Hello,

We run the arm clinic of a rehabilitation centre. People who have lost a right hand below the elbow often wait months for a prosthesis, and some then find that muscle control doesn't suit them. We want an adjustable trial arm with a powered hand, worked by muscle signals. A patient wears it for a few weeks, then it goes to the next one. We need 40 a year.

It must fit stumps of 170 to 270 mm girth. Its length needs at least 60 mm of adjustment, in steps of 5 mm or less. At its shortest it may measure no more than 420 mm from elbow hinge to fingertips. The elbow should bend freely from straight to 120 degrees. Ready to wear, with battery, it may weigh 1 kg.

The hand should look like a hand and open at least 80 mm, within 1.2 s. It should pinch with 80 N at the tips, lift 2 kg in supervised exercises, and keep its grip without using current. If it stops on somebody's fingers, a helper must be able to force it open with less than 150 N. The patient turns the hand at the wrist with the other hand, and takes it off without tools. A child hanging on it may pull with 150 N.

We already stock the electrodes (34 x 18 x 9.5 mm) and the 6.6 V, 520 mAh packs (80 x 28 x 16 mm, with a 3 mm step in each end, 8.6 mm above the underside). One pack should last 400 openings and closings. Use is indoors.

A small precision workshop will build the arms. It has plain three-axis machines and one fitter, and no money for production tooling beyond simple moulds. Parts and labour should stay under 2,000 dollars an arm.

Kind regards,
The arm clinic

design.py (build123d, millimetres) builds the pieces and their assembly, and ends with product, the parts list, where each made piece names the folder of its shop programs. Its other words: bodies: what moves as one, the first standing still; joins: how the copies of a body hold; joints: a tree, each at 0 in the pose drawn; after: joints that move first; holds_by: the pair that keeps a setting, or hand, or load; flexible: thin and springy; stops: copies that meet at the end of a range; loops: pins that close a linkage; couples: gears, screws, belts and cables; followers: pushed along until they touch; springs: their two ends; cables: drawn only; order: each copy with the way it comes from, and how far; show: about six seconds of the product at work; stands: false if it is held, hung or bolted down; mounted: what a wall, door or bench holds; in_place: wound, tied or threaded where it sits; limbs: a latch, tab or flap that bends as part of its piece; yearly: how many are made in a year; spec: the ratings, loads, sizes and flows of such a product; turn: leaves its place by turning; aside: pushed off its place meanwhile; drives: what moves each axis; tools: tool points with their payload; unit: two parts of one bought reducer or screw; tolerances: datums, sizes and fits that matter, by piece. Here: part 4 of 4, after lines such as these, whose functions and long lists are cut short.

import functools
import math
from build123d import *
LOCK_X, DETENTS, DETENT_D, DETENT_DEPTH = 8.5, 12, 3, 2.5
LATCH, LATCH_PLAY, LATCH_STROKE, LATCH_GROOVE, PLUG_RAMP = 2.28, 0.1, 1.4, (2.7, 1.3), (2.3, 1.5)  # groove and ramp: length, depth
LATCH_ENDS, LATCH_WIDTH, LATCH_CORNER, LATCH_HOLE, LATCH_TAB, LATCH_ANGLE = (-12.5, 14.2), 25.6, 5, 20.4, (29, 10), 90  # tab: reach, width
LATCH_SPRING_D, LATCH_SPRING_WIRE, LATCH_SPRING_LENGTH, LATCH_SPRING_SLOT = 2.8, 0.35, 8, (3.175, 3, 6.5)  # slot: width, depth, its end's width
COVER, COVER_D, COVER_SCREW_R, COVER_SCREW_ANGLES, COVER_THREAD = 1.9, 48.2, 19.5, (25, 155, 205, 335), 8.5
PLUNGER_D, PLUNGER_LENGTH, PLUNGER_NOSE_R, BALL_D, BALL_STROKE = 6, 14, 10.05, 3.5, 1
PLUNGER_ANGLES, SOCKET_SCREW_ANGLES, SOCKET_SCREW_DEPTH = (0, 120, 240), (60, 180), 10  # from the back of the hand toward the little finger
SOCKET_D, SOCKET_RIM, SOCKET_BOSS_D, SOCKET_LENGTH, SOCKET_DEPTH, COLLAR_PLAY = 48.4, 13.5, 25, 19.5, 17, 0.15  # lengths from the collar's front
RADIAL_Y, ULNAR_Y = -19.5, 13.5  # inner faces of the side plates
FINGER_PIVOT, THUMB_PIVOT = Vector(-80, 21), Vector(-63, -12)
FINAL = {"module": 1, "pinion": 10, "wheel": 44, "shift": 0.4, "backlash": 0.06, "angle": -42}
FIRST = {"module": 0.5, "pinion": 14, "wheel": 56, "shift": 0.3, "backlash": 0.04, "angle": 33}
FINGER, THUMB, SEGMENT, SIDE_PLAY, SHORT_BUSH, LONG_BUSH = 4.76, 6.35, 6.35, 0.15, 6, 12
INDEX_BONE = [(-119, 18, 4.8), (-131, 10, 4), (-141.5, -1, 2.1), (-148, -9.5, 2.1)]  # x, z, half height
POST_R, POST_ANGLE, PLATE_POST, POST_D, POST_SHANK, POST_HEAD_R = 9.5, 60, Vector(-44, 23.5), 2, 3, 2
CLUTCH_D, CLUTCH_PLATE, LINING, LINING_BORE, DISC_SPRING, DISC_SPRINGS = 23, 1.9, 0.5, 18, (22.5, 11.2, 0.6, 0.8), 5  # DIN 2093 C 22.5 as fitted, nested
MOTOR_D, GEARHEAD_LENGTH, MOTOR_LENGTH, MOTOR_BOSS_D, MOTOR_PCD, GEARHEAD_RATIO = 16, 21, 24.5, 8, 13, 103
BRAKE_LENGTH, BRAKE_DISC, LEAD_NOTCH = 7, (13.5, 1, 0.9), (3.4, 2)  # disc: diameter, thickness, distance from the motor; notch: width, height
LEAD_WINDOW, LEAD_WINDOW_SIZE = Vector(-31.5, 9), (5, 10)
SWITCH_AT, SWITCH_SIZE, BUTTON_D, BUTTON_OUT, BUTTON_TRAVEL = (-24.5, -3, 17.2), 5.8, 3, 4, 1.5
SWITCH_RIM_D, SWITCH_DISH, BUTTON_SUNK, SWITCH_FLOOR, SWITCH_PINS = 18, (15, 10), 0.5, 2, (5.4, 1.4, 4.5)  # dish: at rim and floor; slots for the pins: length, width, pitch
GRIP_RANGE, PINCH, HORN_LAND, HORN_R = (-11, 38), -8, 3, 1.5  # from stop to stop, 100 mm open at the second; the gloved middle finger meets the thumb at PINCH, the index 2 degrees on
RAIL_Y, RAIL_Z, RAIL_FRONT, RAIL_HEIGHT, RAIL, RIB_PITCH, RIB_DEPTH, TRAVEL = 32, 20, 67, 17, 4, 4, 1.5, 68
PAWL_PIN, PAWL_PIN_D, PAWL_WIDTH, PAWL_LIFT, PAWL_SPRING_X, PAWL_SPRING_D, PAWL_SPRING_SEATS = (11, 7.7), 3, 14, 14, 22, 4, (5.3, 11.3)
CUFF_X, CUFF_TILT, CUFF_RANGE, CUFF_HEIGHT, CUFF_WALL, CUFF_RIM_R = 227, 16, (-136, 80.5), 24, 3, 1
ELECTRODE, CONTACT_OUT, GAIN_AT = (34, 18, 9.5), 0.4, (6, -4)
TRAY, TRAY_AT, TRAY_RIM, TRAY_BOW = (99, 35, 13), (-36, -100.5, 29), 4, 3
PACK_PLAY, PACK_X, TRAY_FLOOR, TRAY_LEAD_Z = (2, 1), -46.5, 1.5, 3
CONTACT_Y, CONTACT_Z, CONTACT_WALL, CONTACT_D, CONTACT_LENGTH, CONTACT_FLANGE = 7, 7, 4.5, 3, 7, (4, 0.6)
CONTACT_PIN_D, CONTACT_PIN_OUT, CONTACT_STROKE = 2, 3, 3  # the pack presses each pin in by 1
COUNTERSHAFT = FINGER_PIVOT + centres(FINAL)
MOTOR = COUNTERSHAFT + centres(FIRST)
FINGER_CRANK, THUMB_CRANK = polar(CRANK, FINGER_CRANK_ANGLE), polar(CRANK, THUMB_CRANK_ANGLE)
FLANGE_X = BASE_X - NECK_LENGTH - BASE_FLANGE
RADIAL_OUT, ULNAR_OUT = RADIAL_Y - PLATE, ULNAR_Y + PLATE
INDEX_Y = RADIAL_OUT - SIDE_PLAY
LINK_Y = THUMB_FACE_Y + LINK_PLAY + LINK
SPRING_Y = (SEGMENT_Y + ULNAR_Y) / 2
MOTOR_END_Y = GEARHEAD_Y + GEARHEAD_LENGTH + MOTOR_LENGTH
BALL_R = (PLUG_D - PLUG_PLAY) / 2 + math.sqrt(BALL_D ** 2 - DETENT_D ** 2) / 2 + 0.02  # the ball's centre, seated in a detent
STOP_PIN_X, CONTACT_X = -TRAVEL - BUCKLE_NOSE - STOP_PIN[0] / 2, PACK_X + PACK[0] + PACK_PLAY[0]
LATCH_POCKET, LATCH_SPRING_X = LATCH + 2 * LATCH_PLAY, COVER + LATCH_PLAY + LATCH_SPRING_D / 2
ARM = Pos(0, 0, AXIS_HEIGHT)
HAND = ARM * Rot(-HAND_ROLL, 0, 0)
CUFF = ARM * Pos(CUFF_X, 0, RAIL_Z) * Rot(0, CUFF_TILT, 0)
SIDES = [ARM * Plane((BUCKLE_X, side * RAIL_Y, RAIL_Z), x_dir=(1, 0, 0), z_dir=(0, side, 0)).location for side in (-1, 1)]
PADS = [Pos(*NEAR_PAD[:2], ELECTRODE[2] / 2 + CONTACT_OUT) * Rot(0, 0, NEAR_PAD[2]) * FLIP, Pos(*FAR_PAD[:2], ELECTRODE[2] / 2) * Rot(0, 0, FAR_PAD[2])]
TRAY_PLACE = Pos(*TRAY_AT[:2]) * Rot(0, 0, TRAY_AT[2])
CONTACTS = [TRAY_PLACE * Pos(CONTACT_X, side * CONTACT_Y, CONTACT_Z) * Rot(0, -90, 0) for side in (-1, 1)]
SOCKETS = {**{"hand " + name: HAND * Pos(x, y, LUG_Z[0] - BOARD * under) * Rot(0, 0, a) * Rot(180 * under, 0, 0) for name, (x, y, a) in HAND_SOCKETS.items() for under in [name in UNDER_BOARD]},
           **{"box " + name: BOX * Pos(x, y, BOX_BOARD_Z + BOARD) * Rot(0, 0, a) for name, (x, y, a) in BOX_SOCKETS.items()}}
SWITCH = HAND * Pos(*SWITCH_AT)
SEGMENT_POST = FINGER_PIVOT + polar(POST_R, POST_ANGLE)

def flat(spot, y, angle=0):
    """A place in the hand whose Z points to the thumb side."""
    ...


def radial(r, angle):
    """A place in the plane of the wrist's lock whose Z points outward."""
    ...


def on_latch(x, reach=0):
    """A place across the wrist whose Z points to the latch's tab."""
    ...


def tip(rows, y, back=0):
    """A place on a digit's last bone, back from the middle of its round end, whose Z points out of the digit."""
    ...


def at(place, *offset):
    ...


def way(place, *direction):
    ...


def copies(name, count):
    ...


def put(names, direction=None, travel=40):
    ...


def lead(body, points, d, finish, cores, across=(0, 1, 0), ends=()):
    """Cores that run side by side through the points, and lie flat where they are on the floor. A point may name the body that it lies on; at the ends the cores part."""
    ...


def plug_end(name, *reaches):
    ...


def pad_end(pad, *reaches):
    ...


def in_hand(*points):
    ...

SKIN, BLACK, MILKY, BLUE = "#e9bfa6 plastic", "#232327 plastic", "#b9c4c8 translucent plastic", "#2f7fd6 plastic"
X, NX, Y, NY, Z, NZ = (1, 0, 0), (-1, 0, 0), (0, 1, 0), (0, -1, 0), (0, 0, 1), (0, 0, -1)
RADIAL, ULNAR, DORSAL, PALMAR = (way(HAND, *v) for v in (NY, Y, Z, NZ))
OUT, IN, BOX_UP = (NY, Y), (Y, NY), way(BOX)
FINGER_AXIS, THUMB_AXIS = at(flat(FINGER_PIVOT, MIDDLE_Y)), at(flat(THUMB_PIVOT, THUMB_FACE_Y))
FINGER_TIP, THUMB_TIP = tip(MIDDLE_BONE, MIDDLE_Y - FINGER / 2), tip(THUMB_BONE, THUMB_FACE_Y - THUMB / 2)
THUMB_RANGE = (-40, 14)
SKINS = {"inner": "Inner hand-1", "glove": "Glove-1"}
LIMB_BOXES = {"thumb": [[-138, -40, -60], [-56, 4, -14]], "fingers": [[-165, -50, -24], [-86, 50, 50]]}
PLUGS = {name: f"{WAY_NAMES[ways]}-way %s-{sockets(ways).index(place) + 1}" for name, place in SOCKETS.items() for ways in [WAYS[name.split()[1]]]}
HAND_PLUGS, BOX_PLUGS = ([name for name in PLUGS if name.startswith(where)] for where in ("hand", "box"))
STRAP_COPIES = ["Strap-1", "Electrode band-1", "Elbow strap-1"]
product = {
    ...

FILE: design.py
    "joints": [
        {"name": "wrist", "type": "hinge", "on": "forearm", "moves": "hand", "at": at(ARM, LOCK_X, 0, 0), "axis": X, "holds_by": ["Plunger ball-1", "Wrist plug-1"]},
        *[{"name": f"wrist ball {k}", "type": "slide", "on": "forearm", "moves": f"ball {k}", "at": at(radial(BALL_R, a)), "axis": way(radial(BALL_R, a)), "range": [0, BALL_STROKE]} for k, a in enumerate(PLUNGER_ANGLES, 1)],
        {"name": "release", "type": "slide", "on": "forearm", "moves": "latch", "at": at(on_latch(COVER + LATCH_POCKET / 2)), "axis": way(on_latch(0), *NZ), "range": [0, LATCH_STROKE]},
        {"name": "grip", "type": "hinge", "on": "hand", "moves": "fingers", "at": FINGER_AXIS, "axis": ULNAR, "range": GRIP_RANGE},
        {"name": "thumb", "type": "hinge", "on": "hand", "moves": "thumb", "at": THUMB_AXIS, "axis": ULNAR, "range": THUMB_RANGE},
        {"name": "link", "type": "hinge", "on": "fingers", "moves": "link", "at": at(flat(FINGER_PIVOT + FINGER_CRANK, LINK_Y)), "axis": ULNAR},
        {"name": "countershaft", "type": "hinge", "on": "hand", "moves": "countershaft", "at": at(flat(COUNTERSHAFT, 0)), "axis": ULNAR},
        {"name": "pinion", "type": "hinge", "on": "hand", "moves": "pinion", "at": at(flat(MOTOR, RADIAL_OUT)), "axis": ULNAR},
        {"name": "rotor", "type": "hinge", "on": "hand", "moves": "rotor", "at": at(flat(MOTOR, MOTOR_END_Y - MOTOR_LENGTH / 2)), "axis": ULNAR, "holds_by": ["Brake-1", "Brake disc-1"]},
        {"name": "switch", "type": "slide", "on": "hand", "moves": "button", "at": at(SWITCH), "axis": PALMAR, "range": [0, BUTTON_TRAVEL]},
        *[{"name": f"pawl {k}", "type": "hinge", "on": "forearm", "moves": f"pawl {k}", "at": at(side, PAWL_PIN[0], 0, PAWL_PIN[1]), "axis": way(side, *Y), "range": [0, PAWL_LIFT]} for k, side in enumerate(SIDES, 1)],
        *[{"name": f"contact {k}", "type": "slide", "on": "forearm", "moves": f"pin {k}", "at": at(place), "axis": way(place, *NZ), "range": [0, CONTACT_STROKE]} for k, place in enumerate(CONTACTS, 1)],
        {"name": "length", "type": "slide", "on": "forearm", "moves": "rails", "at": at(SIDES[0]), "axis": X, "range": [0, TRAVEL], "after": {"pawl 1": PAWL_LIFT, "pawl 2": PAWL_LIFT}, "holds_by": ["Pawl-1", "Rail-1"]},
        {"name": "cuff", "type": "hinge", "on": "rails", "moves": "cuff", "at": at(CUFF), "axis": Y, "range": CUFF_RANGE, "holds_by": ["Friction washer-1", "Cuff-1"]}],
    "limbs": [{"name": f"{skin} {digit}", "of": copy, "box": LIMB_BOXES[digit], "at": pivot, "axis": ULNAR, "range": span}
              for skin, copy in SKINS.items() for digit, pivot, span in (("thumb", THUMB_AXIS, THUMB_RANGE), ("fingers", FINGER_AXIS, GRIP_RANGE))],
    "loops": [{"between": ["link", "thumb"], "at": at(flat(THUMB_PIVOT + THUMB_CRANK, LINK_Y)), "axis": ULNAR},
              *[{"between": [a + digit, b + digit], "at": at(end), "axis": way(end)} for digit, end in (("fingers", FINGER_TIP), ("thumb", THUMB_TIP)) for a, b in (("", "inner "), ("inner ", "glove "))]],
    "couples": [{"follows": "countershaft", "drive": "grip", "ratio": -FINAL["wheel"] / FINAL["pinion"], "between": ["Countershaft-1", "Finger segment-1"]},
                {"follows": "pinion", "drive": "countershaft", "ratio": -FIRST["wheel"] / FIRST["pinion"], "between": ["Motor pinion-1", "Main gear-1"]},
                {"follows": "rotor", "drive": "pinion", "ratio": GEARHEAD_RATIO, "between": ["Motor rotor-1", "Gearhead shaft-1"], "unit": True}],
    "followers": [{"joint": f"wrist ball {k}", "between": [f"Plunger ball-{k}", "Wrist plug-1"], "toward": -1} for k in (1, 2, 3)],
    "stops": [*[{"joint": "grip", "at": end, "between": ["Knuckle block-1", "Radial plate-1"]} for end in GRIP_RANGE],
              *[{"joint": "release", "at": end, "between": ["Wrist latch-1", "Wrist socket-1"]} for end in (0, LATCH_STROKE)],
              {"joint": "length", "at": 0, "between": ["Rail-1", "Buckle-1"]}, {"joint": "length", "at": TRAVEL, "between": ["Stop pin-1", "Buckle-1"]},
              *[{"joint": "cuff", "at": end, "between": ["Cuff-1", other]} for end, other in zip(CUFF_RANGE, ("Rail-1", "Sleeve-1"))],
              *[{"joint": f"pawl {k}", "at": end, "between": [f"Pawl-{k}", f"{other}-{k}"]} for k in (1, 2) for end, other in ((0, "Rail"), (PAWL_LIFT, "Buckle"))]],
    "springs": [{"copy": "Compensation spring-1", "from": ["fingers", at(flat(SEGMENT_POST, SPRING_Y))], "to": ["hand", at(flat(PLATE_POST, SPRING_Y))]},
                {"copy": "Latch spring-1", "from": ["forearm", at(on_latch(LATCH_SPRING_X, LATCH_ENDS[0] - LATCH_SPRING_LENGTH))], "to": ["latch", at(on_latch(LATCH_SPRING_X, LATCH_ENDS[0]))]},
                *[{"copy": f"Pawl spring-{k}", "from": ["forearm", at(side, PAWL_SPRING_X, 0, PAWL_SPRING_SEATS[0])], "to": [f"pawl {k}", at(side, PAWL_SPRING_X, 0, PAWL_SPRING_SEATS[1])]} for k, side in enumerate(SIDES, 1)]],
    # 5.4 mN m x 1813 x 0.69 gives 6.8 N m at 1.3 A, and 12.9 N m at the limit of 2.4 A. Fingers and thumb share it, 145 mm a radian, so the tips press with 47 and 89 N.
    # 14500 rpm on 6.6 V gives 48 degrees a second: 100 mm of opening in 0.96 s. The brake's springs close it 20 ms before the motor is let go, and it keeps the grip without current.
    "drives": [{"joint": "grip", "by": ["Motor-1", "Motor rotor-1"], "rated": 6.8, "peak": 12.9, "speed": 48, "brake": True}],
    "tools": [{"on": "Index finger-1", "at": at(tip(INDEX_BONE, INDEX_Y - FINGER / 2)), "payload_kg": 2}],
    # Rail VBAT: 6.6 V, 520 mAh, 3 A from the removable pack, which has its own cut-off for short circuit and deep discharge (it is out of the tray, on its charger),
    #   by the tray's sprung contacts and the red lead to the box board and its 2 A resettable fuse.
    #   Hand: VBAT, ground, open and close on the four-core lead to the coaxial plug, which is the wrist's slip ring, and on to the hand board.
    # Rail VE: 5 V, 4 mA from the box board's MCP1703, steady while the pack sags to 5.1 V. Electrodes, 2 mA each: VE, ground and the rectified signal, on the two three-core ribbons.
    # Rail VM: VBAT behind the hand's switch and its MOSFET; switching off, or taking the pack out, cuts the motor and closes the brake. The switch drives the MOSFET's gate on the white pair.
    #   Motor, 1.3 A rated and 2.4 A at the limit: H-bridge of four MOSFETs and a shunt, on the red pair; each gate has its own signal, with 2 us of dead time.
    #   Brake, 0.22 A while the motor runs: low-side MOSFET, on the yellow pair.
    # Rail 3V3: 10 mA from the MCP1703 for the ATtiny1614, which reads both electrodes and stops the motor at its current limit, or after 1.5 s of running one way at full speed.
    "cables": [
        *lead("forearm", [*plug_end("box far", 10), (198, 14, 79), (222, 38, 78), (248, 54, 66), (280, 62, 45), (324, 78, 23), (381, 90, 6), (427, 68, 1), (445, 22, 1), (439, -28, 1), (421, -61, 1),
                          (388, -81, 1), (332, -106, 1), (286, -127, 1), (243, -144, 1), (207, -158, 1), *pad_end(PADS[1], 20, 10)], 1.4, BLUE, 3),
        *lead("forearm", [*plug_end("box near", 10), (204, 3, 75), (226, 8, 74), (244, 6, 73), (257, -7, 70, "cuff"), (262, -27, 67, "cuff"), (261, -49, 59, "cuff"), (258, -60, 39), (249, -73, 17), (235, -96, 2), (218, -116, 1), (190, -123, 1),
                          (159, -121, 1), (131, -111, 1), (119, -94, 1), (135, -77, 1), (173, -68, 1), (208, -76, 4), (220, -98, 9), (202, -92, 18), (177, -74, 24), (154, -80, 22), (148, -100, 13), (157, -125, 7),
                          (181, -131, 6), (200, -119, 11), (203, -102, 26), (191, -80, 35), (171, -74, 37), (151, -88, 32), (143, -108, 20), (156, -133, 12), (186, -136, 11), (206, -108, 6), (184, -84, 6), (143, -83, 6),
                          (104, -96, 9), (75, -112, 12), (54, -129, 15), (41, -143, 16), (36, -157, 15), at(PADS[0], ELECTRODE[0] / 2 + 7, -2, -6.5), *pad_end(PADS[0], 3)], 1.4, BLUE, 3),
        *lead("forearm", [*plug_end("box battery", 9), (189, -16, 74), (181, -30, 73), (169, -45, 67), (159, -50, 51), (152, -49, 33), (147, -48, 12), (133, -54, 1), (110, -61, 1), (84, -60, 1), (60, -60, 2), (37, -67, 2),
                          *(at(TRAY_PLACE, x, 0, TRAY_LEAD_Z) for x in (TRAY[0] / 2 + 6, CONTACT_X + CONTACT_LENGTH + 1))], 1.1, "#b5485a plastic", 2, ends=[place * Pos(0, 0, -CONTACT_LENGTH) for place in CONTACTS]),
        *lead("forearm", [*plug_end("box wrist", 10), (112, 22, 71), (91, 42, 66), (70, 54, 46), (50, 44, 22), (43, 30, 10), (36, 17, 6), (31, 7, 11), (29, 1, 23),
                          at(ARM, SOCKET_LENGTH + 7.5, 0, -2), at(ARM, SOCKET_LENGTH + 2.5, 0, 0)], 1, BLUE, 4),
        # The wrist's lead is 75 long: it lies in a slack bow between the lugs, leaves by the window and is plugged in from outside the frame.
        *lead("hand", [*in_hand((FLANGE_X - 0.5, 0, 0), (-20, -1.5, 0.5), (-25, -6, 2), (-30, -5.5, 4.5), (LEAD_WINDOW.X - 1, 1, 6), (LEAD_WINDOW.X, ULNAR_Y - 2, 6.5), (LEAD_WINDOW.X, ULNAR_OUT + 3, 6.5), (-33, 25.5, 5), (-34.5, 27.5, 0.5)),
                       *plug_end("hand wrist", 3.5)[::-1]], 1, BLUE, 4, ULNAR),
        *lead("hand", [*(at(SWITCH, 0, -SWITCH_PINS[2] / 2, z) for z in (0, -SWITCH_FLOOR - 1)), *in_hand((-27, -2, 11.5), (LEAD_WINDOW.X + 0.5, 3, 11), (LEAD_WINDOW.X, ULNAR_Y - 2, 11), (LEAD_WINDOW.X, ULNAR_OUT + 3, 11), (-32.5, 27, 8), (-34.5, 29.5, 0)),
                       *plug_end("hand switch", 4.5)[::-1]], 0.9, "white plastic", 2, X),
        *lead("hand", [*plug_end("hand motor", 2), *in_hand((MOTOR.X, MOTOR_END_Y - 2, 0.5), (MOTOR.X, MOTOR_END_Y - 2, MOTOR.Y - MOTOR_D / 2))], 1, "red plastic", 2, X),
        *lead("hand", [*plug_end("hand brake", 6), *in_hand((MOTOR.X, MOTOR_END_Y + BRAKE_LENGTH / 2, -1), (MOTOR.X, MOTOR_END_Y + BRAKE_LENGTH / 2, MOTOR.Y - MOTOR_D / 2))], 0.9, "yellow plastic", 2, X)],
    "order": [
        {"group": "plug", "steps": [put("Wrist plug-1"), put("Coaxial socket-1", X)]},
        {"group": "pinion", "steps": [put("Motor pinion-1"), put(["Pinion bearing outer ring-1", "Pinion bearing inner ring-1"], ULNAR)]},
        {"group": "bracket", "steps": [put("Pinion bracket-1"), put(["Bracket bearing outer ring-1", "Bracket bearing inner ring-1"], ULNAR)]},
        {"group": "radial side", "steps": [
            put("Radial plate-1"), put(copies("Bracket dowel", 2), ULNAR), put(["Main bearing outer ring-1", "Main bearing inner ring-1"], ULNAR), put("Motor seat-1", ULNAR),
            put(["Gearhead-1", "Gearhead shaft-1", "Motor-1", "Motor rotor-1", "Brake-1", "Brake disc-1"], ULNAR), put(copies("Motor screw", 3), RADIAL), put("@pinion", RADIAL)]},
        {"group": "ulnar side", "steps": [put("Ulnar plate-1"), put("Spring post-2", RADIAL)]},
        {"group": "switch", "steps": [put("Switch seat-1"), put(["Switch-1", "Switch button-1"], DORSAL)]},
        {"group": "thumb", "steps": [put("Thumb-1"), put("Thumb bush-1", ULNAR), put("Link pin-1", RADIAL), put("Thumb pad-1", way(THUMB_TIP))]},
        {"group": "finger shaft", "steps": [put("Finger shaft-1"), put("Finger shim-1", RADIAL, 50)]},
        {"group": "countershaft", "steps": [put("Countershaft-1"), put(["Bearing outer ring-1", "Bearing inner ring-1"], ULNAR)]},
        {"group": "index", "steps": [put("Index finger-1"), put("Short bush-1", RADIAL), put("Finger pad-1", way(tip(INDEX_BONE, 0)))]},
        {"group": "fingers", "steps": [
            put("Finger segment-1"), put("Long bush-1", RADIAL), put("Knuckle dowel-1", RADIAL), put("Spring post-1", ULNAR), put("Middle finger-1", RADIAL), put("Finger pad-2", way(FINGER_TIP)),
            put("Crank pin-1", ULNAR), put("Link-1", RADIAL), put("Link clip-1", NX, 90), put("@thumb", RADIAL), put("Link clip-2", way(HAND, -1, 0, -1)), put("Knuckle block-1", RADIAL), put("@index", RADIAL),
            put("Wire holder-1", ULNAR), put("Finger wire-1", ULNAR), put("Wire clamp-1", ULNAR, 10), put(copies("Knuckle screw", 2), ULNAR, 70)]},
        {"group": "hand board", "steps": [put("Hand board-1"), *(put(PLUGS[name] % "socket", way(SOCKETS[name])) for name in HAND_PLUGS)]},
        {"group": "hand", "steps": [
            put("Hand base-1"), put(["Plate dowel-1", "Plate dowel-2"], RADIAL), put(["Plate dowel-3", "Plate dowel-4"], ULNAR),
            put("Wrist ring-1", X), put("@plug", X), put(copies("Plug screw", 3), X), put("@radial side", RADIAL, 80), put(["Plate screw-1", "Plate screw-2"], RADIAL),
            put("@fingers", NX, 60), put("Thumb stud-1", ULNAR, 60), put("Shaft washer-2", RADIAL), put("Shaft screw-2", RADIAL), put("@finger shaft", ULNAR, 70), put("Finger clip-1", NX, 90),
            put("@countershaft", ULNAR, 70), put("@ulnar side", ULNAR), put(["Plate screw-3", "Plate screw-4"], ULNAR), put("Shaft washer-1", ULNAR), put("Shaft screw-1", ULNAR),
            put("Compensation spring-1", DORSAL),
            *(put(copy, RADIAL) for copy in ("Clutch hub-1", "Clutch lining-1", "Main gear-1", "Clutch lining-2", "Clutch plate-1", *copies("Disc spring", DISC_SPRINGS), "Clutch nut-1", "@bracket")), put(copies("Bracket screw", 2), RADIAL),
            put("Gear guard-1", RADIAL), put(copies("Guard screw", 2), RADIAL),
            put("@hand board", PALMAR), put(copies("Board screw", 2), PALMAR),
            put("@switch", DORSAL), put(copies("Seat screw", 2), DORSAL), put([PLUGS[name] % "plug" for name in HAND_PLUGS], ULNAR, 12),
            put("Inner hand-1", NX, 170), put("Glove-1", NX, 170)]},
        {"group": "wrist", "steps": [
            put("Wrist socket-1"), put(copies("Cover dowel", 2), NX), put("Coaxial plug-1", X), put("Wrist latch-1", NX), put("Latch spring-1", NX), put("Wrist cover-1", NX), put(copies("Cover screw", 4), NX),
            *(put([f"Ball plunger-{k}", f"Plunger ball-{k}"], way(radial(0, a)), 20) for k, a in enumerate(PLUNGER_ANGLES, 1))]},  # the plungers are set against a wrist plug
        {"group": "box board", "steps": [put("Box board-1"), put([PLUGS[name] % "socket" for name in BOX_PLUGS], BOX_UP),
                                         *(put(PLUGS[name] % "plug", way(SOCKETS[name], *X), 10) for name in BOX_PLUGS)]},
        {"group": "rails", "steps": [put("Cuff-1"), *(put(f"{name}-{k + 1}", side[k], 20) for k in (0, 1) for name, side in (
            ("Pivot nut", IN), ("Friction washer", OUT), ("Rail", OUT), ("Pivot shim", OUT), ("Pivot spring", OUT), ("Pivot bush", OUT), ("Pivot screw", OUT)))]},
        put("Sleeve-1"), put(copies("Shell insert", 3), Z),
        *(put(names, OUT[k]) for k in (0, 1) for names in (copies("Buckle insert", 4)[2 * k:2 * k + 2], f"Buckle-{k + 1}", copies("Buckle screw", 4)[2 * k:2 * k + 2])),
        put("@rails", X, 150), *(put(f"Stop pin-{k + 1}", OUT[k]) for k in (0, 1)),
        *(step for k, side in enumerate(SIDES) for step in (
            put(f"Pawl spring-{k + 1}", OUT[k]), {**put(f"Pawl-{k + 1}", OUT[k]), "turn": {"at": at(side, PAWL_PIN[0], 0, PAWL_PIN[1]), "axis": way(side, *Y), "angle": PAWL_LIFT - 1}})),
        put(copies("Pawl pin", 2), Z),
        *({"put": [copy], "in_place": "threaded"} for copy in STRAP_COPIES),
        put("Shell-1", Z, 70), put(copies("Shell screw", 3), Z), put("Spine insert-1", NX), put("@wrist", NX), put("Spine screw-1", NX),
        *(put(f"Collar screw-{k}", way(radial(0, a)), 15) for k, a in enumerate(SOCKET_SCREW_ANGLES, 1)),
        {**put("@hand", NX), "aside": {"Wrist latch-1": way(on_latch(0), 0, 0, -LATCH_STROKE), **{f"Plunger ball-{k}": way(radial(0, a), 0, 0, BALL_STROKE) for k, a in enumerate(PLUNGER_ANGLES, 1)}}},
        put(copies("Box insert", 2), BOX_UP), put("Box-1", BOX_UP), put("@box board", BOX_UP), put(copies("Box screw", 2), BOX_UP), put(copies("Grommet", 4), BOX_UP), put("Box lid-1", BOX_UP), put("Lid screw-1", BOX_UP),
        *(step for k in (1, 2) for step in (put(f"Electrode pad-{k}", Z), put([f"Electrode-{k}", f"Reference contact-{k}", f"Sensing contact-{2 * k - 1}", f"Sensing contact-{2 * k}"], Z))),
        put("Battery tray-1", Z), *(put([f"Tray contact-{k}", f"Contact pin-{k}"], way(place), 10) for k, place in enumerate(CONTACTS, 1))],
    "show": [{"move": {"wrist": -30}, "seconds": 0.8}, {"move": {"grip": 24}, "seconds": 1}, {"move": {"grip": PINCH}, "seconds": 1.2},
             {"move": {"grip": 0, "pawl 1": PAWL_LIFT, "pawl 2": PAWL_LIFT}, "seconds": 0.5}, {"move": {"length": 40, "cuff": -60}, "seconds": 1.2},
             {"move": {"length": 0, "cuff": 0, "wrist": 0}, "seconds": 1.2}, {"move": {"pawl 1": 0, "pawl 2": 0}, "seconds": 0.3}],
    "tolerances": {"together": [["Finger segment", "Middle finger"], ["Radial plate", "Motor seat"], ["Radial plate", "Pinion bracket"], ["Hand base", "Radial plate"], ["Hand base", "Ulnar plate"]]},
    "stands": False, "mounted": ["Sleeve-1"],
    "spec": {"grams": 850, "volts": 6.6,
             "loads": [*({"on": copy, "newtons": force, "way": along} for force, along in ((75, X), (30, Z)) for copy in copies("Pivot bush", 2)), {"on": "Wrist plug-1", "newtons": 150, "way": NX},
                       {"on": "Index finger-1", "newtons": 20, "way": NZ, "at": at(tip(INDEX_BONE, INDEX_Y - FINGER / 2))}]},
}
